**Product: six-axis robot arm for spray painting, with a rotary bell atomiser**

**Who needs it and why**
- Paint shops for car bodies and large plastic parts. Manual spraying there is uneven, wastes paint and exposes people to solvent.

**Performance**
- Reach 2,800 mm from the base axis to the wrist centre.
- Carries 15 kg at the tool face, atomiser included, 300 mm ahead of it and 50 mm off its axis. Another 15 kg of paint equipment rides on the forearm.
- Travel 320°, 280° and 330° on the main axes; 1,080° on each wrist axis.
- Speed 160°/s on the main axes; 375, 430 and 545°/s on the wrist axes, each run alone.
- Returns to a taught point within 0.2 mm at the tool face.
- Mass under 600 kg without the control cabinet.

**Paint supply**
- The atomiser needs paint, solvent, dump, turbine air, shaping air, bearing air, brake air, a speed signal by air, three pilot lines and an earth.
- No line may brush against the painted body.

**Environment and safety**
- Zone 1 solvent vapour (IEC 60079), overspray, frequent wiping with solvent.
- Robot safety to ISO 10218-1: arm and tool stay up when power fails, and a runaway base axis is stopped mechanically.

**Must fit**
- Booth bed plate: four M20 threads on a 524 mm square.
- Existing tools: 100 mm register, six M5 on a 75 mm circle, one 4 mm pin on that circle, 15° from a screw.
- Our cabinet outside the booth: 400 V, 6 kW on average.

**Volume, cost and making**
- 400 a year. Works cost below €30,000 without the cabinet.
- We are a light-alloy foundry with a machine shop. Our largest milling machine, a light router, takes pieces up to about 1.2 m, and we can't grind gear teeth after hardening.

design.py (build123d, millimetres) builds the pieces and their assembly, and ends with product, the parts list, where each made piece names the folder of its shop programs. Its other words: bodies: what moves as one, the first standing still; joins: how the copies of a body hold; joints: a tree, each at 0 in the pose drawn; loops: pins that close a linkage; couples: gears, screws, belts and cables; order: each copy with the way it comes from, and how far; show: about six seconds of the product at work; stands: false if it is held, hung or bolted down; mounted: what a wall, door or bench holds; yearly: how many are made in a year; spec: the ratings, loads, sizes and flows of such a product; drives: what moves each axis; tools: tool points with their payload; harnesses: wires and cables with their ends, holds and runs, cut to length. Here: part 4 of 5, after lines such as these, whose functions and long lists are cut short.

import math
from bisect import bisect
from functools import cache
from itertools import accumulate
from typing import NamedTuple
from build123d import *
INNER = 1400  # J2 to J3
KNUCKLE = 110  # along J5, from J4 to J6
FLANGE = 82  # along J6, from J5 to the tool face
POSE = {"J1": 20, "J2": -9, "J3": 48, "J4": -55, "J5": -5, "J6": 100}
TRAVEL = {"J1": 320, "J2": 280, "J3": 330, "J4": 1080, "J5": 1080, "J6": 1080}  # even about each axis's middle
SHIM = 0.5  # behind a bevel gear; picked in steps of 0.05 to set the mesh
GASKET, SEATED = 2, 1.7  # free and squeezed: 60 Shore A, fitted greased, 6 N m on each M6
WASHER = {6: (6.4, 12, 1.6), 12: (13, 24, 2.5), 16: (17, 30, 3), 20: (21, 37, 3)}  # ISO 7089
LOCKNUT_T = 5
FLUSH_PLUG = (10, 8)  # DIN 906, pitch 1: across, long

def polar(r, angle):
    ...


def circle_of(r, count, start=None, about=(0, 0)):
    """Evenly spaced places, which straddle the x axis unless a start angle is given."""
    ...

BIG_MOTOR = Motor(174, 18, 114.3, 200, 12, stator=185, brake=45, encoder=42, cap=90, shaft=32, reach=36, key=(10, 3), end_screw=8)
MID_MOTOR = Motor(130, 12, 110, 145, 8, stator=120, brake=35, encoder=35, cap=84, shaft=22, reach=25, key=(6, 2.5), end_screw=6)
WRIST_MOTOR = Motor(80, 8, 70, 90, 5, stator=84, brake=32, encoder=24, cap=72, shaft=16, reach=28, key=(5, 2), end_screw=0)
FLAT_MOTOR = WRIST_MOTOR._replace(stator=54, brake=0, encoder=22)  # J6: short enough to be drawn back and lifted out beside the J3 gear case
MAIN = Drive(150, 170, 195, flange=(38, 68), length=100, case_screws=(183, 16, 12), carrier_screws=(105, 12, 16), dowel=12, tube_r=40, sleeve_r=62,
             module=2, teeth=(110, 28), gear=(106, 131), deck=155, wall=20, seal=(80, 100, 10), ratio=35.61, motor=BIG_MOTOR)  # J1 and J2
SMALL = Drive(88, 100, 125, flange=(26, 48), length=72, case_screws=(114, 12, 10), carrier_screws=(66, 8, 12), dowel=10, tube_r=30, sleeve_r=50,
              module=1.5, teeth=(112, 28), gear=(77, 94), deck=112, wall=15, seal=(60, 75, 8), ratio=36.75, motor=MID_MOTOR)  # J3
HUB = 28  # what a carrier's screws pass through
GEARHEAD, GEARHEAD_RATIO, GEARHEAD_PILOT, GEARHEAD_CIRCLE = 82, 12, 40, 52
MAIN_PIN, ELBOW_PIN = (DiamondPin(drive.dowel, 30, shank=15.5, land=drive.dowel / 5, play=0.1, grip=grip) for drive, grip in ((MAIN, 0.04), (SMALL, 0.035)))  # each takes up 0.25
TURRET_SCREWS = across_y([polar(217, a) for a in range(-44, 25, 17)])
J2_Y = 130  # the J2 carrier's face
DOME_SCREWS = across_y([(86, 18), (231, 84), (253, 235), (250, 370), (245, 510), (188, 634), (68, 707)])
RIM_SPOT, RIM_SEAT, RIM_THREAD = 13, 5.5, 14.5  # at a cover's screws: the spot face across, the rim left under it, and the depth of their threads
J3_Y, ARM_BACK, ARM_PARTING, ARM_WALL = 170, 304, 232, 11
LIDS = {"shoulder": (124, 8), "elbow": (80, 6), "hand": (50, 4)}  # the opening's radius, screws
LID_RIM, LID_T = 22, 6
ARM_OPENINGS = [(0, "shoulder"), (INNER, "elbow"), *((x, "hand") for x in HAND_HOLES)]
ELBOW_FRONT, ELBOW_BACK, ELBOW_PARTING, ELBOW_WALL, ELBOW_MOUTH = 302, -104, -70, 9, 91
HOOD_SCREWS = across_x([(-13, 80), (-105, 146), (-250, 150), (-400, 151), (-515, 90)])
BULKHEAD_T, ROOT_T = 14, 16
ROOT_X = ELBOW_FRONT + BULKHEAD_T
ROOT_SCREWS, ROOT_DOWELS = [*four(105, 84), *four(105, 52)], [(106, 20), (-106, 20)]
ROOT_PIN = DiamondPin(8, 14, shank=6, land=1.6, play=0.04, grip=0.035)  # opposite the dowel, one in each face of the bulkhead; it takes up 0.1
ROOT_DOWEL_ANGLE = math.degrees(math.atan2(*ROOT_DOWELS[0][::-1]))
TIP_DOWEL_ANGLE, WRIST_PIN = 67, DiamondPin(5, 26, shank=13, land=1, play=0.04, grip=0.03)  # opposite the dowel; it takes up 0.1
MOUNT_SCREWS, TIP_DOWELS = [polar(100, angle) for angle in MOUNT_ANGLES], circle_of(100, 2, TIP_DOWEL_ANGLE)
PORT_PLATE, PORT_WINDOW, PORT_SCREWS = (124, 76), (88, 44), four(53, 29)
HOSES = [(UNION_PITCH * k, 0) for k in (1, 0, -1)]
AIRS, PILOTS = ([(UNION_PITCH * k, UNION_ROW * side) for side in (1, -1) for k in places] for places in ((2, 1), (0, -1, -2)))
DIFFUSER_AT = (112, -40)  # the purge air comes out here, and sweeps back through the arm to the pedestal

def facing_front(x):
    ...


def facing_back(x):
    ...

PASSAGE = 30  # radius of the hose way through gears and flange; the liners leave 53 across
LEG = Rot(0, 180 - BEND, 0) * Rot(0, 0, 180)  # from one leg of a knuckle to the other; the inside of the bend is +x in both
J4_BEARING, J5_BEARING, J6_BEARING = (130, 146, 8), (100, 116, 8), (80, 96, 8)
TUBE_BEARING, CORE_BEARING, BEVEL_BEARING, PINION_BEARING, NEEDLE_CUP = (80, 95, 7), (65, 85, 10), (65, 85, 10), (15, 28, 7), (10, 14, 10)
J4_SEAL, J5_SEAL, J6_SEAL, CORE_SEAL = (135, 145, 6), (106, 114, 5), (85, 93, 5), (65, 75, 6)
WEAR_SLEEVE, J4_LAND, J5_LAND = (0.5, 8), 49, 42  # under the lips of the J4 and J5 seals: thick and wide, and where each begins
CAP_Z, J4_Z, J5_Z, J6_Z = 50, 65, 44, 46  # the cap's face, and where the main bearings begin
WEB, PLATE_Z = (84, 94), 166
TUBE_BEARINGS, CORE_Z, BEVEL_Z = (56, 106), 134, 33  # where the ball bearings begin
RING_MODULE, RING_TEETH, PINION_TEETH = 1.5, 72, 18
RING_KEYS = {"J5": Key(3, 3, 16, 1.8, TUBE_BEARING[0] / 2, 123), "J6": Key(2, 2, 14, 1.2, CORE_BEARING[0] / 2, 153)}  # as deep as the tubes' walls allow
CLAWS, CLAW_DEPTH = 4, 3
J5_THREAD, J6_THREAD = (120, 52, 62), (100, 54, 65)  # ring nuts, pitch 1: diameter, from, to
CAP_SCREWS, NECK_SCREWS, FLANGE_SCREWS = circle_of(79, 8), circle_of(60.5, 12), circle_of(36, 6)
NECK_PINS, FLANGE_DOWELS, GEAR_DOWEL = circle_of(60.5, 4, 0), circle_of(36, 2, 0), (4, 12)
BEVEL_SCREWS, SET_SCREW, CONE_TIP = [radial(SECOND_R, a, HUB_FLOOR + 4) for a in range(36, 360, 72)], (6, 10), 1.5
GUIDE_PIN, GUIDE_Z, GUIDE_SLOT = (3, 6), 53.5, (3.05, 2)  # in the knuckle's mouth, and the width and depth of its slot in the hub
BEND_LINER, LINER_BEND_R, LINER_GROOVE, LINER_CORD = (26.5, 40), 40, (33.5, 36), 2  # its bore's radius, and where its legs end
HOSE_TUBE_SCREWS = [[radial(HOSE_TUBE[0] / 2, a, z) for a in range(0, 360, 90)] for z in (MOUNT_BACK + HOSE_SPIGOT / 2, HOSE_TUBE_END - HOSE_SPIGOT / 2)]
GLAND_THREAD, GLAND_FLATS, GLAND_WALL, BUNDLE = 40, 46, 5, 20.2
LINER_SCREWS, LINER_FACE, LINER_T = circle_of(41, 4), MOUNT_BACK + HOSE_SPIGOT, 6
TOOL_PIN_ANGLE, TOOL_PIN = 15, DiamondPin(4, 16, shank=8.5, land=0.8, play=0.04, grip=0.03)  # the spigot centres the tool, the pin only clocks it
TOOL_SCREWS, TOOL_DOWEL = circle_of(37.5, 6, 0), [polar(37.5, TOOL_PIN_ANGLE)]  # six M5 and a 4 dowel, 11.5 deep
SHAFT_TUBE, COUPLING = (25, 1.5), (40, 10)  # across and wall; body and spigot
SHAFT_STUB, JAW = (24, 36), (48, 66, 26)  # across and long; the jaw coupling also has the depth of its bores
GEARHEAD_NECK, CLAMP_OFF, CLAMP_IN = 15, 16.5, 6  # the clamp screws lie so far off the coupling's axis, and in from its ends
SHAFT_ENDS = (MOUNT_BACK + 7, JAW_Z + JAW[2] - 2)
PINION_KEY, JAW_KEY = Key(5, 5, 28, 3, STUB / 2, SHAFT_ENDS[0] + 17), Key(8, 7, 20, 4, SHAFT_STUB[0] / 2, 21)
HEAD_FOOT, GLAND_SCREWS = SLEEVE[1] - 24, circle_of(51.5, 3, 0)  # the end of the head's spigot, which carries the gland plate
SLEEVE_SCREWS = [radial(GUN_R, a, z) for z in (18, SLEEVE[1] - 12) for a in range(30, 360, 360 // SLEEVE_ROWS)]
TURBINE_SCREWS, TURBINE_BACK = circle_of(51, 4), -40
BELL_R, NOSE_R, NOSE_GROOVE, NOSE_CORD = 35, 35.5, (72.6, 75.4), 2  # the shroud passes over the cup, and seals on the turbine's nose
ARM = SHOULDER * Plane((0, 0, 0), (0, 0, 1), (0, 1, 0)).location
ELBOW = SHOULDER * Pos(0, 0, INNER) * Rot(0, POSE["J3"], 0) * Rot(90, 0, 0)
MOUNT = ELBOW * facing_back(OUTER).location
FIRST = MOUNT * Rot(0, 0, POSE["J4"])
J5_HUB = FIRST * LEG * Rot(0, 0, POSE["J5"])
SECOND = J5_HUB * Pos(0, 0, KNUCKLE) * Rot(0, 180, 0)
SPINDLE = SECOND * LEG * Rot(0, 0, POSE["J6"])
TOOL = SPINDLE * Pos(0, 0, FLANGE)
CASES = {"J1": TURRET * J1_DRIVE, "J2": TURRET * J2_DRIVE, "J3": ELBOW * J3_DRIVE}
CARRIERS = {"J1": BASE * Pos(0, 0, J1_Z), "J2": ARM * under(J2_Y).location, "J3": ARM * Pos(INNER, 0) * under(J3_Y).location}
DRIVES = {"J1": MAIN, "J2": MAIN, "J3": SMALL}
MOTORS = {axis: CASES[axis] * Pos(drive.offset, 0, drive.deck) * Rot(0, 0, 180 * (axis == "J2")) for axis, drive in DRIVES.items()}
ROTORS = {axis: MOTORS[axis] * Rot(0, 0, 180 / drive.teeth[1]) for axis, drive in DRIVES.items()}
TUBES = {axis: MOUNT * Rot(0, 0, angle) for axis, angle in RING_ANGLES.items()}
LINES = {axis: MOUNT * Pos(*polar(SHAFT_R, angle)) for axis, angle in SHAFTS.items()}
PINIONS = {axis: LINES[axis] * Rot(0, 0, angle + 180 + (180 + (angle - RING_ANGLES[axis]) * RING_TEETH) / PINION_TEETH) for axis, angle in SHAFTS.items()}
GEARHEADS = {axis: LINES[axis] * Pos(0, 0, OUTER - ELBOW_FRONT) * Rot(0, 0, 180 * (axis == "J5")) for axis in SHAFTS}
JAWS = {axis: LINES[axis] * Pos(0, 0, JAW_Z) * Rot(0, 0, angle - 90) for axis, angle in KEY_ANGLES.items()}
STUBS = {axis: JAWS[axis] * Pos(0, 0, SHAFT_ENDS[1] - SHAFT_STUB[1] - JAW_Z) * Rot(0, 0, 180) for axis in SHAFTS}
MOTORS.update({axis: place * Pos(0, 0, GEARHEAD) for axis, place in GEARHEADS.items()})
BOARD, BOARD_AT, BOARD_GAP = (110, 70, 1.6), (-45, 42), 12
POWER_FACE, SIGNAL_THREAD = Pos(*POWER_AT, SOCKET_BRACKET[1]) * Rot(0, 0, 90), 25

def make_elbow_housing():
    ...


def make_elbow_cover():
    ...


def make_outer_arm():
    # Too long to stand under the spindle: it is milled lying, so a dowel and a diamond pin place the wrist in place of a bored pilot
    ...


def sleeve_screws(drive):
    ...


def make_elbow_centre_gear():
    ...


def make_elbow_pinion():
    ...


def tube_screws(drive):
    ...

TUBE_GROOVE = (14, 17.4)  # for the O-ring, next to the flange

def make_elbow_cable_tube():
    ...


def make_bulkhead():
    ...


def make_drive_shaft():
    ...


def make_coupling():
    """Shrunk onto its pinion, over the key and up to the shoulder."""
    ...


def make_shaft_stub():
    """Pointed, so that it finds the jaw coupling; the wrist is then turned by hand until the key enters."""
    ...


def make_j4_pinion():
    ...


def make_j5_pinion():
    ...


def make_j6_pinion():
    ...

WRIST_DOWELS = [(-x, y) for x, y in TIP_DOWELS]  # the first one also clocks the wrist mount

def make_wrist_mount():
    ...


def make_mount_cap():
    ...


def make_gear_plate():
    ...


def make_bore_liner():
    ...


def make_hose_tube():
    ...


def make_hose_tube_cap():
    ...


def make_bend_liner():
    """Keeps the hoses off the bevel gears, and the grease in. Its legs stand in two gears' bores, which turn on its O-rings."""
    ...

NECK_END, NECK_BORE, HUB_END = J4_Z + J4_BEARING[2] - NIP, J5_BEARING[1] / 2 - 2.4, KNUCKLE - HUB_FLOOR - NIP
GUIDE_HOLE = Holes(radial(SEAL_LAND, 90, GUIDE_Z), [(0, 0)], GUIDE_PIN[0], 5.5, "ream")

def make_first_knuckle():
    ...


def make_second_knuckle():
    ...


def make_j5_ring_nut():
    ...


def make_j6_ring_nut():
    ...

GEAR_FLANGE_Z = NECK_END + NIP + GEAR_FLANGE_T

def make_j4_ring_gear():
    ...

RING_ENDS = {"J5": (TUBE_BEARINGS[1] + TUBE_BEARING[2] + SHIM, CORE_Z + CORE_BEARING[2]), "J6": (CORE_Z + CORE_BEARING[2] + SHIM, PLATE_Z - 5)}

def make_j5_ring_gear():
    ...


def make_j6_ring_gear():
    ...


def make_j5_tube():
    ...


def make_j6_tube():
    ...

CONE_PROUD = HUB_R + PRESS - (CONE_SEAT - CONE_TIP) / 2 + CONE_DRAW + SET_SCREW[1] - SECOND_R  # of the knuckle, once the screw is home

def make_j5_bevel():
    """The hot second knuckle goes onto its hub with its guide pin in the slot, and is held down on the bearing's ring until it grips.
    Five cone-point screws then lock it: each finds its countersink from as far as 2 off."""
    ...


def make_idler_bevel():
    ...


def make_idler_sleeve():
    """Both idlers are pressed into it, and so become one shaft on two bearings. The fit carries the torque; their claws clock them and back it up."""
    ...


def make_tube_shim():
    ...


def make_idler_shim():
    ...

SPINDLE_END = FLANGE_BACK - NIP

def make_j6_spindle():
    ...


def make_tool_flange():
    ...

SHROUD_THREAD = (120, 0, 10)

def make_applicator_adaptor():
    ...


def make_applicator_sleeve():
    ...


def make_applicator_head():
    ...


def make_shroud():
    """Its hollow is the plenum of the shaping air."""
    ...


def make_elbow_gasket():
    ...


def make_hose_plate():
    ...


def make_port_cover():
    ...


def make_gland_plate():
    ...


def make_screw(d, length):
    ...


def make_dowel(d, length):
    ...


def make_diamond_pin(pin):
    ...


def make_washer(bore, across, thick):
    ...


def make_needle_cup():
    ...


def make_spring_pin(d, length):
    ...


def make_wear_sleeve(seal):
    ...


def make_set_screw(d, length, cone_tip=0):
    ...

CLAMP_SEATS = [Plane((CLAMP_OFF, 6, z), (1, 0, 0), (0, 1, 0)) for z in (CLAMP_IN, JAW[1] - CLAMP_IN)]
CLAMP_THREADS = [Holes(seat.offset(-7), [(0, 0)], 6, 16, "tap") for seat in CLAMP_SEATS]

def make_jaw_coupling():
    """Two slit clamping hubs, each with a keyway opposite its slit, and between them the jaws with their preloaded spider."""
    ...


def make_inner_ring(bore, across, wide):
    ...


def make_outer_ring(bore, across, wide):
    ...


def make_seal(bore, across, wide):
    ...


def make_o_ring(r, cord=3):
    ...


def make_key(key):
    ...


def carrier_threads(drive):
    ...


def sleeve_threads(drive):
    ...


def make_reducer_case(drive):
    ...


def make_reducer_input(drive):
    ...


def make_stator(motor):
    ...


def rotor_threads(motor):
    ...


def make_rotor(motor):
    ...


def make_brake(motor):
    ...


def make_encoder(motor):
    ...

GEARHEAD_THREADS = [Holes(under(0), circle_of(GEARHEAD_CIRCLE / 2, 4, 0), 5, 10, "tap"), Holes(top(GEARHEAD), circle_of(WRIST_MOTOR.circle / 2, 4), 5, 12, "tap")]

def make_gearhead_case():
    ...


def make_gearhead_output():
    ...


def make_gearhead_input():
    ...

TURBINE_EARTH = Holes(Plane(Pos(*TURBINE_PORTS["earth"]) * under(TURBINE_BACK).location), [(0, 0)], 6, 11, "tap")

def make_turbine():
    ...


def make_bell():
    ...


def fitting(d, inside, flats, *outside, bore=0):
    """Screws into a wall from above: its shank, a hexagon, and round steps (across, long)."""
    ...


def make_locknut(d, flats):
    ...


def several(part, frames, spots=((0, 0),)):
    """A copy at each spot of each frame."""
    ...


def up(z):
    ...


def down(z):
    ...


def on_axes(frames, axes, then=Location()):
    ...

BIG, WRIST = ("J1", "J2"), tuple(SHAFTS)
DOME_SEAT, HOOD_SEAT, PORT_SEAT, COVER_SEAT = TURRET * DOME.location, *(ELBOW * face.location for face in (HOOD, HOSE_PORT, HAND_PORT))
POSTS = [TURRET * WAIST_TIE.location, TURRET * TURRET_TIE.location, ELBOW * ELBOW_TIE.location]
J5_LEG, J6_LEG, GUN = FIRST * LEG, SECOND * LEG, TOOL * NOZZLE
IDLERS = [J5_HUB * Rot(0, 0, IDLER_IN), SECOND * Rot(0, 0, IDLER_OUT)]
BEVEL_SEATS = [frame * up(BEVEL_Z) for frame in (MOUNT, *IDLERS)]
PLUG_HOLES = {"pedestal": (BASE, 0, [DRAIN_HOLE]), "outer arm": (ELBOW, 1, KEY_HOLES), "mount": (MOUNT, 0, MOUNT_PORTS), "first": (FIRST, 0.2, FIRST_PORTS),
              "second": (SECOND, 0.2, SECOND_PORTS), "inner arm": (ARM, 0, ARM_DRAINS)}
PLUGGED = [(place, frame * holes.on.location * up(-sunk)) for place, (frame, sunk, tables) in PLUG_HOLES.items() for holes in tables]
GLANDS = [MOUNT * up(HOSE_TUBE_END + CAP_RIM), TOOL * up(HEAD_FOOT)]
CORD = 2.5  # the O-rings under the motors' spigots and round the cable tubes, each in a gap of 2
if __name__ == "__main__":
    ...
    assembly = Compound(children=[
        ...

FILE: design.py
        CASES["J3"] * make_reducer_case(SMALL),  # Elbow reducer case
        CASES["J3"] * make_reducer_input(SMALL),  # Elbow reducer input
        CARRIERS["J3"] * up(1.2) * make_o_ring(SMALL.carrier_r - 8),  # Elbow carrier O-ring
        CASES["J3"] * up(SMALL.flange[1] + 8) * make_o_ring(SMALL.case_r - 1.2),  # Elbow case O-ring
        CARRIERS["J3"] * Pos(SMALL.carrier_screws[0], 0, -16) * make_dowel(SMALL.dowel, 30),  # Elbow dowel
        CARRIERS["J3"] * Pos(-SMALL.carrier_screws[0], 0, -16) * make_diamond_pin(ELBOW_PIN),  # Elbow diamond pin
        *several(make_washer(*WASHER[12]), CARRIERS["J3"] * down(-HUB), circle_of(*SMALL.carrier_screws[:2])),  # Elbow carrier washer
        *several(make_screw(12, 50), CARRIERS["J3"] * down(-HUB - WASHER[12][2]), circle_of(*SMALL.carrier_screws[:2])),  # Elbow carrier screw
        *several(make_screw(10, 40), CASES["J3"] * down(SMALL.flange[0]), circle_of(*SMALL.case_screws[:2])),  # Elbow case screw
        CARRIERS["J3"] * make_elbow_cable_tube(),  # Elbow cable tube
        CARRIERS["J3"] * up(sum(TUBE_GROOVE) / 2) * make_o_ring(SMALL.tube_r + 1, CORD),  # Elbow tube O-ring
        MOTORS["J3"] * up(-4) * make_o_ring((MID_MOTOR.spigot - CORD) / 2, CORD),  # Elbow motor O-ring
        *several(make_screw(5, 14), CARRIERS["J3"] * down(8), tube_screws(SMALL)),  # Elbow tube screw
        CASES["J3"] * up(SMALL.deck - SMALL.seal[2]) * make_seal(*SMALL.seal),  # Elbow shaft seal
        CASES["J3"] * make_elbow_centre_gear(),  # Elbow centre gear
        *several(make_screw(6, 16), CASES["J3"] * up(SMALL.gear[0] + 10), sleeve_screws(SMALL)),  # Elbow gear screw
        MOTORS["J3"] * make_stator(MID_MOTOR),  # Elbow stator
        ROTORS["J3"] * make_rotor(MID_MOTOR),  # Elbow rotor
        MOTORS["J3"] * up(MID_MOTOR.stator) * make_brake(MID_MOTOR),  # Elbow brake
        MOTORS["J3"] * up(MID_MOTOR.stator + MID_MOTOR.brake) * make_encoder(MID_MOTOR),  # Elbow encoder
        ROTORS["J3"] * make_elbow_pinion(),  # Elbow pinion
        ROTORS["J3"] * down(-MID_MOTOR.reach - 1) * make_washer(6.4, 27, 3),  # Elbow end washer
        ROTORS["J3"] * down(-MID_MOTOR.reach - 4) * make_screw(6, 16),  # Elbow end screw
        *several(make_screw(8, 25), MOTORS["J3"] * up(MID_MOTOR.flange), circle_of(MID_MOTOR.circle / 2, 4)),  # Elbow motor screw
        ELBOW * make_elbow_housing(),  # Elbow housing
        POSTS[2] * Pos(*DIFFUSER_AT) * fitting(5, 8, 14, (14, 20), (11, 8)),  # Purge diffuser
        HOOD_SEAT * make_elbow_gasket(),  # Elbow gasket
        HOOD_SEAT * up(SEATED) * make_elbow_cover(),  # Elbow cover
        *several(make_screw(6, 20), HOOD_SEAT * up(SEATED + RIM_SEAT), HOOD_SCREWS),  # Cover screw

        ELBOW * facing_back(ROOT_X).location * make_bulkhead(),  # Bulkhead
        ELBOW * facing_front(ELBOW_FRONT - 8).location * Pos(*ROOT_DOWELS[0]) * make_dowel(8, 30),  # Root dowel
        *several(make_diamond_pin(ROOT_PIN), [ELBOW * facing_front(ELBOW_FRONT + BULKHEAD_T / 2).location * Pos(*ROOT_DOWELS[1]) * Rot(0, 0, ROOT_DOWEL_ANGLE) * way for way in (up(0.5), down(-0.5))]),  # Root diamond pin
        *several(make_gearhead_case(), on_axes(GEARHEADS, WRIST)),  # Gearhead case
        *several(make_gearhead_output(), on_axes(JAWS, WRIST, up(JAW[1] + GEARHEAD_NECK) * Rot(0, 0, 180))),  # Gearhead output
        *several(make_gearhead_input(), on_axes(GEARHEADS, WRIST)),  # Gearhead input
        *several(make_screw(5, 16), on_axes(GEARHEADS, WRIST, down(6 - BULKHEAD_T)), circle_of(GEARHEAD_CIRCLE / 2, 4, 0)),  # Gearhead screw
        *several(make_stator(WRIST_MOTOR), on_axes(MOTORS, WRIST[:2])),  # Wrist stator
        *several(make_rotor(WRIST_MOTOR), on_axes(MOTORS, WRIST[:2])),  # Wrist rotor
        *several(make_brake(WRIST_MOTOR), on_axes(MOTORS, WRIST[:2], up(WRIST_MOTOR.stator))),  # Wrist brake
        *several(make_encoder(WRIST_MOTOR), on_axes(MOTORS, WRIST[:2], up(WRIST_MOTOR.stator + WRIST_MOTOR.brake))),  # Wrist encoder
        MOTORS["J6"] * make_stator(FLAT_MOTOR),  # Flat stator
        MOTORS["J6"] * make_rotor(FLAT_MOTOR),  # Flat rotor
        MOTORS["J6"] * up(FLAT_MOTOR.stator) * make_encoder(FLAT_MOTOR),  # Flat encoder
        *several(make_screw(5, 16), on_axes(MOTORS, WRIST, up(WRIST_MOTOR.flange)), circle_of(WRIST_MOTOR.circle / 2, 4)),  # Wrist motor screw
        ELBOW * make_outer_arm(),  # Outer arm
        *several(make_screw(10, 50), ELBOW * facing_front(ROOT_X + ROOT_T).location, ROOT_SCREWS),  # Root screw
        PORT_SEAT * make_hose_plate(),  # Hose plate
        COVER_SEAT * make_port_cover(),  # Port cover
        *several(make_screw(5, 12), [seat * up(LID_T) for seat in (PORT_SEAT, COVER_SEAT)], PORT_SCREWS),  # Hose plate screw
        *several(fitting(12, 10, 14, (11, 5), bore=4), PORT_SEAT * up(LID_T), HOSES),  # Hose union
        *several(fitting(8, 10, 10, (9.5, 6), bore=3.5), PORT_SEAT * up(LID_T), AIRS),  # Air union
        *several(fitting(8, 10, 10, (9, 5), bore=2.5), PORT_SEAT * up(LID_T), PILOTS),  # Pilot union
        *several(make_drive_shaft(), on_axes(PINIONS, WRIST, up(SHAFT_ENDS[0] + COUPLING[0]))),  # Drive shaft
        *several(make_coupling(), on_axes(PINIONS, WRIST, up(SHAFT_ENDS[0]))),  # Coupling
        *several(make_shaft_stub(), on_axes(STUBS, WRIST)),  # Shaft stub
        *several(make_key(JAW_KEY), on_axes(STUBS, WRIST, JAW_KEY.seat)),  # Stub key
        *several(make_jaw_coupling(), on_axes(JAWS, WRIST)),  # Jaw coupling
        *several(make_screw(6, 16), [JAWS[axis] * seat.location for axis in WRIST for seat in CLAMP_SEATS]),  # Clamp screw

        MOUNT * make_wrist_mount(),  # Wrist mount
        MOUNT * make_mount_cap(),  # Mount cap
        MOUNT * make_gear_plate(),  # Gear plate
        MOUNT * make_bore_liner(),  # Bore liner

        *several(make_screw(4, 12), MOUNT * up(LINER_FACE + LINER_T), LINER_SCREWS),  # Liner screw
        MOUNT * make_hose_tube(),  # Hose tube
        MOUNT * make_hose_tube_cap(),  # Hose tube cap
        *several(make_screw(4, 10), [MOUNT * seat.location for row in HOSE_TUBE_SCREWS for seat in row]),  # Hose tube screw
        *several(fitting(GLAND_THREAD, 12, GLAND_FLATS, (43, 18), bore=BUNDLE), GLANDS),  # Hose gland
        *several(make_locknut(GLAND_THREAD, GLAND_FLATS), [seat * down(-GLAND_WALL) for seat in GLANDS]),  # Gland nut
        *several(make_screw(6, 35), MOUNT * down(PLATE_Z - 10), MOUNT_SCREWS),  # Mount screw
        MOUNT * Pos(*WRIST_DOWELS[0], PLATE_Z - 6) * make_dowel(5, 26),  # Wrist dowel
        MOUNT * Pos(*WRIST_DOWELS[1], PLATE_Z + 0.5) * Rot(0, 0, -TIP_DOWEL_ANGLE) * make_diamond_pin(WRIST_PIN),  # Wrist diamond pin
        *several(make_screw(4, 35), MOUNT * up(WEB[1] - 2), CAP_SCREWS),  # Cap screw
        PINIONS["J4"] * make_j4_pinion(),  # J4 pinion
        PINIONS["J5"] * make_j5_pinion(),  # J5 pinion
        PINIONS["J6"] * make_j6_pinion(),  # J6 pinion
        *several(make_key(PINION_KEY), on_axes(PINIONS, WRIST, PINION_KEY.seat)),  # Pinion key
        *several(make_needle_cup(), on_axes(LINES, WRIST, up(WEB[0]))),  # Needle bearing
        *several(make_inner_ring(*PINION_BEARING), on_axes(LINES, WRIST, up(PLATE_Z - 4))),  # Pinion bearing inner
        *several(make_outer_ring(*PINION_BEARING), on_axes(LINES, WRIST, up(PLATE_Z - 4))),  # Pinion bearing outer
        MOUNT * up(PLATE_Z - 2) * make_seal(*CORE_SEAL),  # Bore seal
        MOUNT * up(CAP_Z) * make_seal(*J4_SEAL),  # J4 seal
        MOUNT * up(J4_Z) * make_inner_ring(*J4_BEARING),  # J4 bearing inner
        MOUNT * up(J4_Z) * make_outer_ring(*J4_BEARING),  # J4 bearing outer
        FIRST * make_first_knuckle(),  # First knuckle
        FIRST * up(J4_LAND) * make_wear_sleeve(J4_SEAL),  # J4 wear sleeve
        *several(make_bend_liner(), [FIRST, SECOND]),  # Bend liner
        *several(make_o_ring(PASSAGE - 0.75, LINER_CORD), [leg * up(sum(LINER_GROOVE) / 2) for leg in (FIRST, J5_LEG, SECOND, J6_LEG)]),  # Liner O-ring
        FIRST * make_j4_ring_gear(),  # J4 ring gear
        *several(make_screw(4, 14), FIRST * up(GEAR_FLANGE_Z), NECK_SCREWS),  # Neck screw
        *several(make_spring_pin(*GEAR_DOWEL), FIRST * up(NECK_END - 7), NECK_PINS),  # Neck pin
        *several(make_inner_ring(*TUBE_BEARING), [MOUNT * up(z) for z in TUBE_BEARINGS]),  # Tube bearing inner
        *several(make_outer_ring(*TUBE_BEARING), [MOUNT * up(z) for z in TUBE_BEARINGS]),  # Tube bearing outer
        MOUNT * up(CORE_Z) * make_inner_ring(*CORE_BEARING),  # Core bearing inner
        MOUNT * up(CORE_Z) * make_outer_ring(*CORE_BEARING),  # Core bearing outer
        *several(make_inner_ring(*BEVEL_BEARING), BEVEL_SEATS),  # Bevel bearing inner
        *several(make_outer_ring(*BEVEL_BEARING), BEVEL_SEATS),  # Bevel bearing outer
        TUBES["J5"] * make_j5_tube(),  # J5 tube
        *several(make_tube_shim(), [MOUNT * up(z - SHIM) for z in (TUBE_BEARINGS[0], RING_ENDS["J5"][0])]),  # Tube shim
        TUBES["J5"] * make_j5_ring_gear(),  # J5 ring gear
        TUBES["J5"] * RING_KEYS["J5"].seat * make_key(RING_KEYS["J5"]),  # J5 key
        TUBES["J6"] * make_j6_tube(),  # J6 tube
        TUBES["J6"] * make_j6_ring_gear(),  # J6 ring gear
        TUBES["J6"] * RING_KEYS["J6"].seat * make_key(RING_KEYS["J6"]),  # J6 key
        J5_LEG * up(J5_Z) * make_inner_ring(*J5_BEARING),  # J5 bearing inner
        J5_LEG * up(J5_Z) * make_outer_ring(*J5_BEARING),  # J5 bearing outer
        J5_LEG * make_j5_ring_nut(),  # J5 ring nut
        J5_LEG * up(J5_THREAD[2]) * make_seal(*J5_SEAL),  # J5 seal
        J5_HUB * make_j5_bevel(),  # J5 bevel
        *several(make_set_screw(*SET_SCREW, CONE_TIP), [SECOND * seat.location * up(CONE_PROUD) for seat in BEVEL_SCREWS]),  # Bevel screw
        SECOND * GUIDE_HOLE.on.location * up(-GUIDE_PIN[1] - 0.2) * make_dowel(*GUIDE_PIN),  # Guide pin
        *several(make_idler_bevel(), IDLERS),  # Idler bevel
        *several(make_idler_shim(), [seat * up(-SHIM) for seat in (*BEVEL_SEATS, MOUNT * up(RING_ENDS["J6"][0]))]),  # Idler shim
        IDLERS[0] * make_idler_sleeve(),  # Idler sleeve
        SECOND * make_second_knuckle(),  # Second knuckle
        SECOND * up(J5_LAND) * make_wear_sleeve(J5_SEAL),  # J5 wear sleeve
        J6_LEG * up(J6_Z) * make_inner_ring(*J6_BEARING),  # J6 bearing inner
        J6_LEG * up(J6_Z) * make_outer_ring(*J6_BEARING),  # J6 bearing outer
        J6_LEG * make_j6_ring_nut(),  # J6 ring nut
        J6_LEG * up(J6_THREAD[2]) * make_seal(*J6_SEAL),  # J6 seal
        SPINDLE * make_j6_spindle(),  # J6 spindle
        *several(make_dowel(*GEAR_DOWEL), SPINDLE * up(SPINDLE_END - GEAR_DOWEL[1] / 2), FLANGE_DOWELS),  # Gear dowel
        SPINDLE * make_tool_flange(),  # Tool flange
        *several(make_screw(4, 25), SPINDLE * up(FLANGE - 10), FLANGE_SCREWS),  # Flange screw

        TOOL * Pos(*TOOL_DOWEL[0], -9) * Rot(0, 0, TOOL_PIN_ANGLE) * make_diamond_pin(TOOL_PIN),  # Tool diamond pin
        TOOL * make_applicator_adaptor(),  # Applicator adaptor
        *several(make_screw(5, 20), TOOL * up(10), TOOL_SCREWS),  # Adaptor screw
        TOOL * make_applicator_sleeve(),  # Applicator sleeve
        TOOL * make_applicator_head(),  # Applicator head
        *several(make_screw(4, 12), [TOOL * seat.location * up(-4.2) for seat in SLEEVE_SCREWS]),  # Sleeve screw
        TOOL * down(HEAD_FOOT) * make_gland_plate(),  # Gland plate
        *several(make_screw(4, 14), TOOL * down(HEAD_FOOT - GLAND_WALL), GLAND_SCREWS),  # Gland plate screw
        GUN * make_turbine(),  # Air turbine
        GUN * make_bell(),  # Bell cup
        GUN * up(sum(NOSE_GROOVE) / 2) * make_o_ring(NOSE_R - 0.5, NOSE_CORD),  # Nose O-ring
        *several(make_screw(4, 20), GUN * up(10), TURBINE_SCREWS),  # Turbine screw
        GUN * make_shroud(),  # Shroud
    ])


# ================================================================ pieces
def at(frame, *point):
    return [round(v, 4) for v in (frame * Pos(*(point or (0, 0, 0)))).position]


def way(frame, x=0, y=0, z=1):
    return [round(v, 7) for v in (frame * Pos(x, y, z)).position - frame.position]


def copies(piece, count, batch=1):
    """The names in one of several like batches of a piece's copies."""
    return [f"{piece}-{count * (batch - 1) + k + 1}" for k in range(count)]


def made(material, finish, *names, **more):
    return {name: {"folder": name.lower().replace(" ", "_"), "material": material, "finish": finish, **more} for name in names}


def bought(name, grams, finish="steel", material="alloy steel 42CrMo4", **more):
    return {"bought": name, "grams": grams, "finish": finish, "material": material, **more}


def tapped(tables):
    return [{"male": False, "d": h.d, "pitch": h.pitch, "from": at(h.on.location, *spot, 0), "to": at(h.on.location, *spot, -h.depth)} for h in tables for spot in h.at]


def thread(male, d, z0, z1, pitch=1, frame=Location()):
    return [{"male": male, "d": d, "pitch": pitch, "from": at(frame, 0, 0, z0), "to": at(frame, 0, 0, z1)}]


def sized(kind, sizes):
    return f"{kind} {' x '.join(map(str, sizes))}"


def bearing(piece, kind, sizes, grams):
    return {f"{piece} bearing {ring}": bought(sized(kind, sizes), grams / 2, material="bearing steel 100Cr6") for ring in ("inner", "outer")}


SILVER, GREY, DARK_GREY, BLACK = "#cfcfc4 paint", "#aeb0a6 paint", "#94968c paint", "blackened steel"
MAIN_REDUCER = "hollow cycloidal reducer, 390 across, 35.61:1, 3136 N m, with sealed main bearings"
ELBOW_REDUCER = "hollow cycloidal reducer RV-100C class, 36.75:1, 980 N m, with sealed main bearings"
MAIN_SERVO = "AC servo motor 400 V 5 kW 27 N m 4000 rpm, flange 174, with absolute encoder"
ELBOW_SERVO = "AC servo motor 400 V 2.5 kW 8 N m 4000 rpm, flange 130, with brake and absolute encoder"
WRIST_SERVO = "AC servo motor 400 V 750 W 2.4 N m 5000 rpm, flange 80, with brake and absolute encoder"
FLAT_SERVO = "flat AC servo motor 400 V 500 W 1.3 N m 5000 rpm, flange 80, with absolute encoder"
PLANETARY = "planetary gearbox size 60, 12:1, 44 N m"
ATOMISER = "air turbine motor 60000 rpm on air bearings, with 70 mm bell cup, brake jet, air-pulse speed pickup, earthing brush and air-piloted paint, solvent and dump valves"
SCREWS = {"M3x8": ["Board"], "M4x10": ["Power", "Hose tube"], "M4x12": ["Socket", "Sleeve", "Liner"], "M4x14": ["Neck", "Gland plate"], "M4x20": ["Turbine"], "M4x25": ["Flange"], "M4x35": ["Cap"],
          "M5x10": ["Tie", "Bracket"], "M5x12": ["Hose plate", "Post"], "M5x14": ["Main tube", "Elbow tube"], "M5x16": ["Gearhead", "Wrist motor"], "M5x20": ["Adaptor"], "M6x10": ["Earth"],
          "M6x16": ["Lid", "Main gear", "Elbow gear", "Elbow end", "Clamp", "Cup"], "M6x20": ["Floor", "Service", "Dome", "Cover"], "M6x35": ["Mount"], "M8x10": ["Pad"], "M8x20": ["Main end"], "M8x25": ["Elbow motor"],
          "M10x40": ["Elbow case"], "M10x50": ["Root"], "M12x35": ["Main motor"], "M12x50": ["Main case", "Turret", "Elbow carrier"],
          "M16x20": ["Transport"], "M16x25": ["Shelf"], "M16x50": ["Stop"], "M16x55": ["Main carrier"], "M20x60": ["Anchor"]}
PLATED = ("Service", "Dome", "Cover", "Lid", "Mount", "Root", "Hose plate", "Socket", "Floor", "Earth", "Board")
DOWELS = {"Main dowel": "12x30", "Turret dowel": "12x30", "Elbow dowel": "10x30", "Root dowel": "8x30", "Wrist dowel": "5x26", "Gear dowel": "4x12", "Guide pin": "3x6",
          "Stop dowel": "20x60"}
SEALS = {"Main shaft seal": (MAIN.seal, 50), "Elbow shaft seal": (SMALL.seal, 22), "Bore seal": (CORE_SEAL, 12), "J4 seal": (J4_SEAL, 22), "J5 seal": (J5_SEAL, 12), "J6 seal": (J6_SEAL, 10)}

PIECES = {
    **made("aluminium A356", DARK_GREY, "Pedestal", "Waist"),
    **made("aluminium A356", GREY, "Turret", "Dome", "Inner arm", "Inner arm end"),
    **made("aluminium A356", SILVER, "Elbow housing", "Elbow cover", "Outer arm"),
    **made("aluminium A356", SILVER, "First knuckle", threads=thread(False, J5_THREAD[0], J5_THREAD[2], J5_THREAD[1] + 2, frame=LEG)),
    **made("aluminium A356", GREY, "Second knuckle", threads=thread(False, J6_THREAD[0], J6_THREAD[2], J6_THREAD[1] + 2, frame=LEG)),
    **made("aluminium 6061-T6", SILVER, "Bulkhead", "Wrist mount", "Mount cap", "Gear plate"),
    **made("aluminium 6061-T6", "aluminium", "Applicator adaptor", "Hose tube", "Hose tube cap"),
    **made("aluminium 6061-T6", "chrome", "Shroud", threads=thread(False, *SHROUD_THREAD)),
    **made("aluminium 5052-H32", DARK_GREY, "Service plate", "Floor plate", "Hose shelf"),
    **made("aluminium 5052-H32", GREY, "Shoulder lid", "Elbow lid", "Hand lid"),
    **made("aluminium 5052-H32", SILVER, "Hose plate", "Port cover"),
    **made("aluminium 5052-H32", "aluminium", "Gland plate"),
    **made("mild steel S235", "zinc steel", "Tie saddle", "Socket bracket"),
    **made("structural steel S355", "zinc steel", "Tall tie post", "Short tie post"),
    **made("stainless steel 304", "stainless steel", "Tube shim", "Idler shim"),
    **made("alloy steel 42CrMo4", "black paint", "Stop block"),  # quenched and tempered
    **made("mild steel S235", "black paint", "Crush cup"),
    **made("structural steel S355", BLACK, "Drive shaft", "Coupling", "Shaft stub"),
    **made("steel C45", "steel", "Idler sleeve"),
    **made("steel C45", BLACK, "Main cable tube", "Elbow cable tube"),
    **made("case-hardening steel 16MnCr5", "steel", "Main centre gear", "Elbow centre gear", "Main pinion", "Elbow pinion", "J4 pinion", "J5 pinion", "J6 pinion",
           "J4 ring gear", "J5 ring gear", "J6 ring gear", "J5 tube", "J6 tube", "J5 bevel", "Idler bevel", "J6 spindle"),
    **made("stainless steel 303", "stainless steel", "Tool flange"),
    **made("stainless steel 303", "stainless steel", "J5 ring nut", threads=thread(True, *J5_THREAD[:2], J5_THREAD[2] - 1.8)),
    **made("stainless steel 303", "stainless steel", "J6 ring nut", threads=thread(True, *J6_THREAD[:2], J6_THREAD[2] - 1.8)),
    **made("PTFE", "white plastic", "Bore liner"),
    **made("PA12", "white plastic", "Bend liner"),
    **made("acetal (POM)", "black plastic", "Applicator sleeve"),  # static-dissipative grade, at most 1 gigohm over its surface; the head earths it
    **made("aluminium A356", "black paint", "Applicator head"),
    **made("rubber FKM", "black rubber", "Floor gasket", "Service gasket", "Dome gasket", "Elbow gasket", "Shoulder lid gasket", "Elbow lid gasket", "Hand lid gasket"),
    **made("FR4", "green plastic", "Encoder board"),
    **{f"{use} screw": {"bought": f"ISO4762 {size}", "finish": "zinc steel" if use in PLATED else BLACK} for size, uses in SCREWS.items() for use in uses},
    **{piece: {"bought": f"ISO2338 {size}"} for piece, size in DOWELS.items()},
    **{f"{use} diamond pin": bought(f"hardened diamond locating pin {pin.d} u6 x {pin.length}, head {pin.d - pin.play:g} with lands of {pin.land:g}", grams, material="tool steel O1")
       for use, pin, grams in (("Main", MAIN_PIN, 22), ("Turret", MAIN_PIN, 22), ("Elbow", ELBOW_PIN, 15), ("Root", ROOT_PIN, 4.4), ("Wrist", WRIST_PIN, 3.2), ("Tool", TOOL_PIN, 1.3))},
    "Neck pin": bought(sized("coiled spring pin ISO 8748", GEAR_DOWEL), 0.9, material="spring steel"),
    **{f"{axis} wear sleeve": bought(sized("hardened and ground shaft wear sleeve", (round(seal[0] - 2 * WEAR_SLEEVE[0]), seal[0], WEAR_SLEEVE[1])), grams, "stainless steel", "stainless steel 420")
       for axis, seal, grams in (("J4", J4_SEAL, 13), ("J5", J5_SEAL, 10))},
    # The four slim wrist seals are cut to size by the seal maker.
    **{piece: bought(sized("FKM rotary lip seal", sizes), grams, "black rubber", "rubber FKM") for piece, (sizes, grams) in SEALS.items()},
    **{f"{size} {seat} O-ring": {"bought": f"ORING {2 * r - cord:g}x{cord}", "material": "rubber FKM"} for size, drive in (("Main", MAIN), ("Elbow", SMALL))
       for seat, r, cord in (("carrier", drive.carrier_r - 8, 3), ("case", drive.case_r - 1.2, 3), ("tube", drive.tube_r + 1, CORD), ("motor", (drive.motor.spigot - CORD) / 2, CORD))},
    "Liner O-ring": {"bought": "ORING 56.5x2", "material": "rubber FKM"},
    "Nose O-ring": {"bought": "ORING 68x2", "material": "rubber FKM"},
    **bearing("J4", "crossed roller bearing RA13008", J4_BEARING, 180),
    **bearing("J5", "crossed roller bearing RA10008", J5_BEARING, 130),
    **bearing("J6", "crossed roller bearing RA8008", J6_BEARING, 110),
    **bearing("Tube", "thin-section ball bearing 6716", TUBE_BEARING, 80),
    **bearing("Core", "sealed deep groove ball bearing 61813", CORE_BEARING, 130),
    **bearing("Bevel", "sealed deep groove ball bearing 61813", BEVEL_BEARING, 130),
    **bearing("Pinion", "sealed deep groove ball bearing 61902-2RS", PINION_BEARING, 16),
    "Needle bearing": bought("drawn cup needle bearing HK1010", 4, material="bearing steel 100Cr6"),
    **{f"{use} key": bought(f"parallel key DIN 6885 A {key.width}x{key.height}x{key.length}", grams, material="steel C45")
       for use, key, grams in (("Pinion", PINION_KEY, 5), ("Stub", JAW_KEY, 8), ("J5", RING_KEYS["J5"], 1.1), ("J6", RING_KEYS["J6"], 0.4))},
    "Anchor washer": {"bought": "ISO7089 M20", "finish": BLACK},
    "Main carrier washer": {"bought": "ISO7089 M16", "finish": BLACK},  # 300 HV
    "Elbow carrier washer": {"bought": "ISO7089 M12", "finish": BLACK},  # 300 HV
    "Bevel screw": bought("cone-point set screw ISO 4027 M6x10", 1.4, BLACK, threads=thread(True, SET_SCREW[0], 0, (SET_SCREW[0] - CONE_TIP) / 2 - SET_SCREW[1])),
    "Jaw coupling": bought("backlash-free jaw coupling 48 x 66 with clamping hubs, bores 14 and 24, both keyed, 35 N m, 70 N m peak", 240, "aluminium", "aluminium 7075-T6", threads=tapped(CLAMP_THREADS)),
    "Earth washer": {"bought": "ISO7089 M6"},
    "Main end washer": bought("shaft end washer 8.4 x 37 x 3", 24),
    "Elbow end washer": bought("shaft end washer 6.4 x 27 x 3", 13),
    "Main reducer carrier": bought(MAIN_REDUCER, 48500, threads=tapped(carrier_threads(MAIN))),
    "Main reducer case": bought(MAIN_REDUCER, 19500, BLACK),
    "Main reducer input": bought(MAIN_REDUCER, 2280, threads=tapped(sleeve_threads(MAIN))),
    "Elbow reducer carrier": bought(ELBOW_REDUCER, 10300, threads=tapped(carrier_threads(SMALL))),
    "Elbow reducer case": bought(ELBOW_REDUCER, 5700, BLACK),
    "Elbow reducer input": bought(ELBOW_REDUCER, 1580, threads=tapped(sleeve_threads(SMALL))),
    "Main stator": bought(MAIN_SERVO, 15000, "black paint"),
    "Main rotor": bought(MAIN_SERVO, 6500, threads=tapped(rotor_threads(BIG_MOTOR))),
    "Main brake": bought(MAIN_SERVO, 6000, "black paint"),  # spring-applied, 45 N m, on J2 only
    "Main encoder": bought(MAIN_SERVO, 400, "red plastic", "PBT-GF30"),
    "Elbow stator": bought(ELBOW_SERVO, 5200, "black paint"),
    "Elbow rotor": bought(ELBOW_SERVO, 2100, threads=tapped(rotor_threads(MID_MOTOR))),
    "Elbow brake": bought(ELBOW_SERVO, 2200, "black paint"),  # spring-applied, 12 N m
    "Elbow encoder": bought(ELBOW_SERVO, 300, "red plastic", "PBT-GF30"),
    "Wrist stator": bought(WRIST_SERVO, 1800, "black paint"),
    "Wrist rotor": bought(WRIST_SERVO, 600),
    "Wrist brake": bought(WRIST_SERVO, 750, "black paint"),  # spring-applied, 2.5 N m: 120 at J4 and J5
    "Wrist encoder": bought(WRIST_SERVO, 140, "red plastic", "PBT-GF30"),
    "Flat stator": bought(FLAT_SERVO, 1150, "black paint"),
    "Flat rotor": bought(FLAT_SERVO, 320),
    "Flat encoder": bought(FLAT_SERVO, 130, "red plastic", "PBT-GF30"),
    "Gearhead case": bought(PLANETARY, 750, threads=tapped(GEARHEAD_THREADS)),
    "Gearhead output": bought(PLANETARY, 300),
    "Gearhead input": bought(PLANETARY, 150),
    "Air turbine": bought(ATOMISER, 1400, "aluminium", "aluminium 6061-T6", threads=thread(True, *SHROUD_THREAD) + tapped([TURBINE_EARTH])),
    "Bell cup": bought(ATOMISER, 220, "stainless steel", "titanium grade 2"),
    "Cable transit": bought("Ex e cable transit, split frame 128 x 70 with seals and strain relief for two cables, and flange gasket", 420, "light grey paint", "aluminium A380"),
    "Power socket": bought("heavy-duty modular panel socket, size 16B, 500 V, 8 poles of 40 A, 24 of 10 A and earth", 380, "light grey paint", "aluminium A380"),
    "Signal socket": bought("M23 panel socket, 19 poles", 90, "nickel", "brass C360", threads=thread(True, SIGNAL_THREAD, 0, -12, 1.5)),
    "Hose gland": bought("gland M40x1.5 with a multi-hole rubber insert, which grips each line by itself", 70, "black plastic", "PA6", threads=thread(True, GLAND_THREAD, 0, -12, 1.5)),
    **{f"{use} nut": bought(f"locknut M{d}x1.5", grams, "nickel", "brass C360", threads=thread(False, d, 0, LOCKNUT_T, 1.5)) for use, d, grams in (("Signal", SIGNAL_THREAD, 12), ("Gland", GLAND_THREAD, 14))},
    "Safety socket": bought("M12 feed-through socket, 4 poles, for intrinsically safe circuits, M16x1.5", 25, "blue plastic", "PBT-GF30", threads=thread(True, 16, 0, -12, 1.5)),
    "Battery box": bought("intrinsically safe encoder battery pack 6 V, with flange gasket", 210, "dark grey plastic", "ABS"),
    "Purge regulator": bought("air regulator with pressure-piloted purge valve, 7 bar in, M16x1.5", 140, "aluminium", "aluminium 6061-T6", threads=thread(True, 16, 0, -20, 1.5)),
    "Pressure switch": bought("pressure switch 50 Pa, intrinsically safe, M16x1.5", 70, "stainless steel", "stainless steel 304", threads=thread(True, 16, 0, -14, 1.5)),
    "Flow switch": bought("exhaust flow switch, intrinsically safe, M16x1.5", 70, "stainless steel", "stainless steel 304", threads=thread(True, 16, 0, -14, 1.5)),
    "Relief valve": bought("relief valve 50 mbar, M16x1.5", 70, "stainless steel", "stainless steel 304", threads=thread(True, 16, 0, -10, 1.5)),
    "Purge diffuser": bought("sintered air diffuser for 6 mm hose, M5 stud", 35, "brass", "brass C360", threads=thread(True, 5, 0, -8, 0.8)),
    "Hose union": bought("bulkhead union for 5 mm hose, M12x1", 16, "stainless steel", "stainless steel 316", threads=thread(True, 12, 0, -10)),
    "Air union": bought("bulkhead union for 5 mm air hose, M8x1", 9, "stainless steel", "stainless steel 316", threads=thread(True, 8, 0, -10)),
    "Pilot union": bought("bulkhead union for 4 mm hose, M8x1", 9, "stainless steel", "stainless steel 316", threads=thread(True, 8, 0, -10)),
    "Flush plug": bought("socket pipe plug DIN 906 M10x1", 4, "zinc steel", threads=thread(True, FLUSH_PLUG[0], 0, -FLUSH_PLUG[1])),
    "Grease nipple": bought("grease nipple M10x1", 12, "zinc steel", threads=thread(True, 10, 0, -8)),
    "Grease plug": bought("collar plug M10x1", 10, "zinc steel", threads=thread(True, 10, 0, -10)),
    "Small plug": bought("collar plug M16x1.5", 42, "brass", "brass C360", threads=thread(True, 16, 0, -10, 1.5)),
    "Large plug": bought("collar plug M24x1.5", 115, "brass", "brass C360", threads=thread(True, 24, 0, -10, 1.5)),
    "Buffer": bought("push-in rubber bumper 38 x 4, for a 32 bore", 13, "black rubber", "rubber NBR"),
    "Vent tube": bought("polyurethane tube 12 x 8", 12, "#e0b818 rubber", "TPU"),
    "Board spacer": bought("hexagon spacer M3 x 12, male and female", 2.3, "brass", "brass C360", threads=thread(True, 3, 0, -6, 0.5) + thread(False, 3, BOARD_GAP, BOARD_GAP - 8, 0.5)),
}

# ================================================================ links and joints
UNITS = {"J1": ("Main", 1), "J2": ("Main", 2), "J3": ("Elbow", 1)}


def of(axis, *parts, count=1):
    """The copies of these parts in the drive of J1, J2 or J3."""
    size, batch = UNITS[axis]
    return [name for part in parts for name in copies(f"{size} {part}", count, batch)]


def one(*pieces, number=1):
    return [f"{piece}-{number}" for piece in pieces]


def with_carrier(axis):
    return (of(axis, "reducer carrier", "carrier O-ring", "cable tube", "tube O-ring", "dowel", "diamond pin") + of(axis, "tube screw", count=4)
            + of(axis, "carrier washer", "carrier screw", count=DRIVES[axis].carrier_screws[1]))


BRAKES = {"J1": [], "J2": ["Main brake-1"], "J3": ["Elbow brake-1"], "J4": ["Wrist brake-1"], "J5": ["Wrist brake-2"], "J6": []}


def grease_fittings(axis):
    return one("Grease nipple", "Grease plug", number=list(UNITS).index(axis) + 1)


def wrist_motor(k, *parts):
    return [f"Wrist {part}-{k}" if k < 3 else f"Flat {part}-1" for part in parts]


def with_case(axis):
    return (of(axis, "reducer case", "case O-ring", "motor O-ring", "shaft seal", "stator", "encoder") + BRAKES[axis] + grease_fittings(axis) + of(axis, "motor screw", count=4)
            + of(axis, "case screw", count=DRIVES[axis].case_screws[1]))


LID_COPIES = [*one("Shoulder lid", "Elbow lid"), *copies("Hand lid", 2)]
LID_GASKETS = [name.replace("lid", "lid gasket") for name in LID_COPIES]
LID_SCREWS = copies("Lid screw", sum(LIDS[kind][1] for _, kind in ARM_OPENINGS))
TURRET_PINS, WRIST_PINS = (one(f"{use} dowel", f"{use} diamond pin") for use in ("Turret", "Wrist"))
NUMBERED = list(enumerate(WRIST, 1))
UNIONS = [*copies("Hose union", len(HOSES)), *copies("Air union", len(AIRS)), *copies("Pilot union", len(PILOTS))]
PLUGS = {place: {f"Flush plug-{k}": seat for k, (each, seat) in enumerate(PLUGGED, 1) if each == place} for place in PLUG_HOLES}

BODIES = {
    "base": ["Pedestal-1"],
    "turret": [*one("Turret", "Waist", "Small plug", "Large plug", "Hose shelf", "Dome gasket", "Dome"), *with_case("J1"), *with_case("J2"), *TURRET_PINS,
               *copies("Turret screw", len(TURRET_SCREWS)), *copies("Shelf screw", 2), *copies("Transport screw", 2), *copies("Dome screw", len(DOME_SCREWS)), *copies("Tall tie post", 2),
               *copies("Post screw", 4), *copies("Pad screw", 3)],
    "inner arm": [*one("Inner arm", "Inner arm end"), *with_carrier("J2"), *with_carrier("J3"), *LID_COPIES, *LID_GASKETS, *LID_SCREWS, "Tie saddle-2", "Tie saddle-3", *copies("Tie screw", 2, 2), *copies("Tie screw", 2, 3),
                  *PLUGS["inner arm"], "Earth washer-3", "Earth screw-3"],
    "outer arm": [*one("Elbow housing", "Elbow gasket", "Elbow cover", "Short tie post", "Purge diffuser", "Bulkhead", "Outer arm", "Hose plate", "Wrist mount", "Mount cap", "Gear plate", "Bore liner", "Port cover",
                       "Hose tube", "Hose tube cap", "Hose gland", "Gland nut", "Bore seal", "J4 seal", "J4 bearing outer"), *WRIST_PINS, *copies("Hose tube screw", 8),
                  *with_case("J3"), *copies("Cover screw", len(HOOD_SCREWS)), *copies("Post screw", 2, 3), "Root dowel-1", *copies("Root diamond pin", 2),
                  *(name for piece in ("Gearhead case", "Needle bearing", "Pinion bearing outer") for name in copies(piece, 3)),
                  *(name for k, _ in NUMBERED for name in wrist_motor(k, "stator", "encoder")), *copies("Wrist brake", 2), *copies("Liner screw", 4),
                  *copies("Gearhead screw", 12), *copies("Wrist motor screw", 12), *copies("Root screw", 8), *copies("Hose plate screw", 8), *copies("Mount screw", 8), *copies("Cap screw", 8),
                  *UNIONS, *PLUGS["outer arm"], *PLUGS["mount"], "Earth washer-4", "Earth screw-4"],
    "first knuckle": [*one("First knuckle", "J4 wear sleeve", "J4 ring gear", "J4 bearing inner", "J5 bearing outer", "J5 ring nut", "J5 seal", "Bend liner"), *copies("Neck screw", 12),
                      *copies("Neck pin", 4), *copies("Tube bearing outer", 2), *copies("Liner O-ring", 2), *PLUGS["first"]],
    "second knuckle": [*one("Second knuckle", "J5 wear sleeve", "J5 bevel", "J5 bearing inner", "J6 bearing outer", "J6 ring nut", "J6 seal", "Guide pin"), *copies("Bevel screw", len(BEVEL_SCREWS)),
                       "Bevel bearing outer-2", "Bevel bearing outer-3", "Bend liner-2", *copies("Liner O-ring", 2, 2), *PLUGS["second"]],
    "flange": [*one("Tool flange", "J6 spindle", "J6 bearing inner", "Tool diamond pin", "Applicator adaptor", "Applicator sleeve", "Applicator head", "Air turbine", "Nose O-ring", "Shroud"),
               *copies("Flange screw", 6), *copies("Adaptor screw", 6), *copies("Sleeve screw", len(SLEEVE_SCREWS)), *copies("Turbine screw", 4), *copies("Gear dowel", 2), "Earth washer-5", "Earth screw-5",
               "Gland plate-1", *one("Hose gland", "Gland nut", number=2), *copies("Gland plate screw", len(GLAND_SCREWS))],
    "bell": ["Bell cup-1"],
    **{f"{axis} gear": of(axis, "reducer input", "centre gear") + of(axis, "gear screw", count=6) for axis in UNITS},
    **{f"{axis} rotor": of(axis, "rotor", "pinion", "end washer", "end screw") for axis in UNITS},
    **{f"{axis} rotor": [*wrist_motor(k, "rotor"), f"Gearhead input-{k}"] for k, axis in NUMBERED},
    **{f"{axis} shaft": [f"{axis} pinion-1", *one("Pinion key", "Pinion bearing inner", "Coupling", "Drive shaft", "Shaft stub", "Stub key", "Jaw coupling", "Gearhead output", number=k),
                         *copies("Clamp screw", 2, k)] for k, axis in NUMBERED},
    "J5 tube": [*one("J5 tube", "J5 key"), *copies("Tube shim", 2), *copies("Tube bearing inner", 2), "Bevel bearing outer-1"],
    "J5 ring": ["J5 ring gear-1", "Core bearing outer-1"],
    "J6 tube": [*one("J6 tube", "J6 key", "Bevel bearing inner", "Core bearing inner", "Idler shim"), "Idler shim-4"],
    "J6 ring": ["J6 ring gear-1"],
    "idler in": ["Idler bevel-1", "Idler sleeve-1", "Idler shim-2", "Bevel bearing inner-2"],
    "idler out": ["Idler bevel-2", "Idler shim-3", "Bevel bearing inner-3"],
}


def hinge(name, on, frame, z=0, moves=None):
    joint = {"name": name, "type": "hinge", "on": on, "moves": moves or name, "at": at(frame, 0, 0, z), "axis": way(frame)}
    if name in TRAVEL:
        joint["range"] = [side * TRAVEL[name] / 2 + MIDDLE.get(name, 0) - POSE[name] for side in (-1, 1)]
    if name in WRIST:  # while one axis of the differential runs, the servos hold all others
        joint["after"] = {axis: 0 for axis in TRAVEL if axis != name}
    return joint


MIDDLE = {"J3": -90}  # J3 swings evenly about the stretched arm
JOINTS = [
    hinge("J1", "base", CASES["J1"], MAIN.length / 2, "turret"),
    hinge("J2", "turret", ARM, J2_Y - MAIN.length / 2, "inner arm"),
    hinge("J3", "inner arm", ARM * Pos(INNER, 0), J3_Y - SMALL.length / 2, "outer arm"),
    hinge("J4", "outer arm", MOUNT, J4_Z + 4, "first knuckle"),
    hinge("J5", "first knuckle", J5_LEG, J5_Z + 4, "second knuckle"),
    hinge("J6", "second knuckle", J6_LEG, J6_Z + 4, "flange"),
    hinge("bell", "flange", GUN),
    *(hinge(f"{axis} gear", link, CASES[axis], DRIVES[axis].length) for axis, link in zip(UNITS, ("turret", "turret", "outer arm"))),
    *(hinge(f"{axis} rotor", "turret" if axis in BIG else "outer arm", MOTORS[axis], 20) for axis in TRAVEL),
    *(hinge(f"{axis} shaft", "outer arm", LINES[axis], PLATE_Z) for axis in WRIST),
    hinge("J5 tube", "first knuckle", MOUNT, 80),
    hinge("J6 tube", "first knuckle", MOUNT, 90),
    hinge("idler out", "second knuckle", SECOND, BEVEL_Z + 5),
    hinge("idler in", "first knuckle", J5_LEG, BEVEL_Z + 5),
    *(hinge(f"{axis} ring", "outer arm", MOUNT, key.z) for axis, key in RING_KEYS.items()),
]

# The wrist is a differential. Each ring gear is keyed and shrunk onto its tube, and both idlers are pressed into one sleeve.
LOOPS = [*({"between": [f"{axis} tube", f"{axis} ring"], "at": at(TUBES[axis], key.r, 0, key.z), "axis": way(MOUNT)} for axis, key in RING_KEYS.items()),
         {"between": ["idler out", "idler in"], "at": at(IDLERS[0], *polar(PASSAGE + 1, 90 / CLAWS), KNUCKLE / 2), "axis": way(J5_LEG)}]


def couple(follows, drive, ratio, between, **more):
    return {"follows": follows, "drive": drive, "ratio": ratio, "between": between, **more}


COUPLES = [
    *(couple(f"{axis} gear", axis, drive.ratio * (1 if axis in BIG else -1), of(axis, "reducer input", "reducer carrier"), unit=True) for axis, drive in DRIVES.items()),
    *(couple(f"{axis} rotor", f"{axis} gear", -drive.teeth[0] / drive.teeth[1], of(axis, "pinion", "centre gear")) for axis, drive in DRIVES.items()),
    couple("J5 tube", "J5", -1, one("J5 tube", "J5 bevel")),
    couple("idler out", "J6", -1, ["Idler bevel-2", "J6 spindle-1"]),
    couple("J6 tube", "idler in", -1, one("J6 tube", "Idler bevel")),
    *(couple(f"{axis} shaft", ring, -RING_TEETH / PINION_TEETH, one(f"{axis} pinion", f"{axis} ring gear")) for axis, ring in zip(WRIST, ("J4", "J5 ring", "J6 ring"))),
    *(couple(f"{axis} rotor", f"{axis} shaft", GEARHEAD_RATIO, one("Gearhead input", "Gearhead output", number=k), unit=True) for k, axis in NUMBERED),
]

# Dowels are m6 in reamed H7 holes and keys tight in P9 keyseats, all drawn at their nominal size; they and the wrist's shrink fits are set with retaining compound
PRESSED = {
    "Pedestal-1": [*of("J1", "dowel", "diamond pin"), "Vent tube-1", "Stop dowel-1"],
    **{f"Crush cup-{k}": [f"Buffer-{k}"] for k in (1, 2)},
    "Waist-1": [*TURRET_PINS, "Main shaft seal-1"],
    "Turret-1": ["Main shaft seal-2"],
    "Inner arm-1": of("J2", "dowel", "diamond pin"),
    "Inner arm end-1": of("J3", "dowel", "diamond pin"),
    "Elbow housing-1": ["Elbow shaft seal-1"],
    "Bulkhead-1": ["Root dowel-1", *copies("Root diamond pin", 2)],
    "Wrist mount-1": copies("Needle bearing", 3),
    "Mount cap-1": ["J4 seal-1"],
    "Gear plate-1": [*copies("Pinion bearing outer", 3), *WRIST_PINS, "Bore seal-1"],
    **{f"{axis} pinion-1": one("Pinion bearing inner", "Coupling", number=k) for k, axis in NUMBERED},
    **{f"Shaft stub-{k}": [f"Stub key-{k}"] for k, _ in NUMBERED},
    "First knuckle-1": ["J4 bearing inner-1", "J4 wear sleeve-1", *copies("Neck pin", 4)],
    "J4 ring gear-1": ["Tube bearing outer-2"],
    "J5 tube-1": one("Tube bearing inner", "J5 key"),
    "J5 ring gear-1": ["Core bearing outer-1"],
    "J6 tube-1": one("Bevel bearing inner", "J6 key"),
    "J5 ring nut-1": ["J5 seal-1"],
    "J5 bevel-1": ["J5 bearing inner-1"],
    "Idler bevel-1": ["Bevel bearing inner-2", "Idler sleeve-1"],
    "Idler bevel-2": ["Bevel bearing inner-3"],
    "Second knuckle-1": one("J5 bevel", "J5 wear sleeve", "Guide pin"),
    "J6 ring nut-1": ["J6 seal-1"],
    "J6 spindle-1": ["J6 bearing inner-1", *copies("Gear dowel", 2)],
    "Tool flange-1": ["Tool diamond pin-1"],
}
# Every screw, ring nut, plug and fitting is set with a locking sealant, which also closes the holes that are tapped through into a gear case or the purged room;
# the bare faces at carriers, waist, bulkhead and gearheads get flange sealant. Neither stands among the joins
JOINS = [*([piece, seat, "press"] for seat, pieces in PRESSED.items() for piece in pieces),
         [*one("Inner arm", "Inner arm end"), "weld"],  # TIG through the whole wall, 10 MPa at J2's peak; its bevel is drawn filled
         *([*one(end, "Drive shaft", number=k), "weld"] for k, _ in NUMBERED for end in ("Coupling", "Shaft stub")),  # TIG, all round
         *([*one("Jaw coupling", shaft, number=k), "clamp"] for k, _ in NUMBERED for shaft in ("Shaft stub", "Gearhead output"))]


# ================================================================ order of assembly
def put(names, frame=None, travel=0):
    """They come in along the frame's z: from above it if travel is positive."""
    step = {"put": [names] if isinstance(names, str) else names}
    return step | ({"from": way(frame, 0, 0, math.copysign(1, travel)), "travel": abs(travel)} if travel else {})


def bring(names, frame, *moves):
    """They come in by several straight moves, given in that frame from their place outward."""
    return {"put": names, "path": [way(frame, *move) for move in moves]}


def group(name, *steps):
    return {"group": name, "steps": list(steps)}


def rings(piece, number=1):
    return one(f"{piece} bearing inner", f"{piece} bearing outer", number=number)
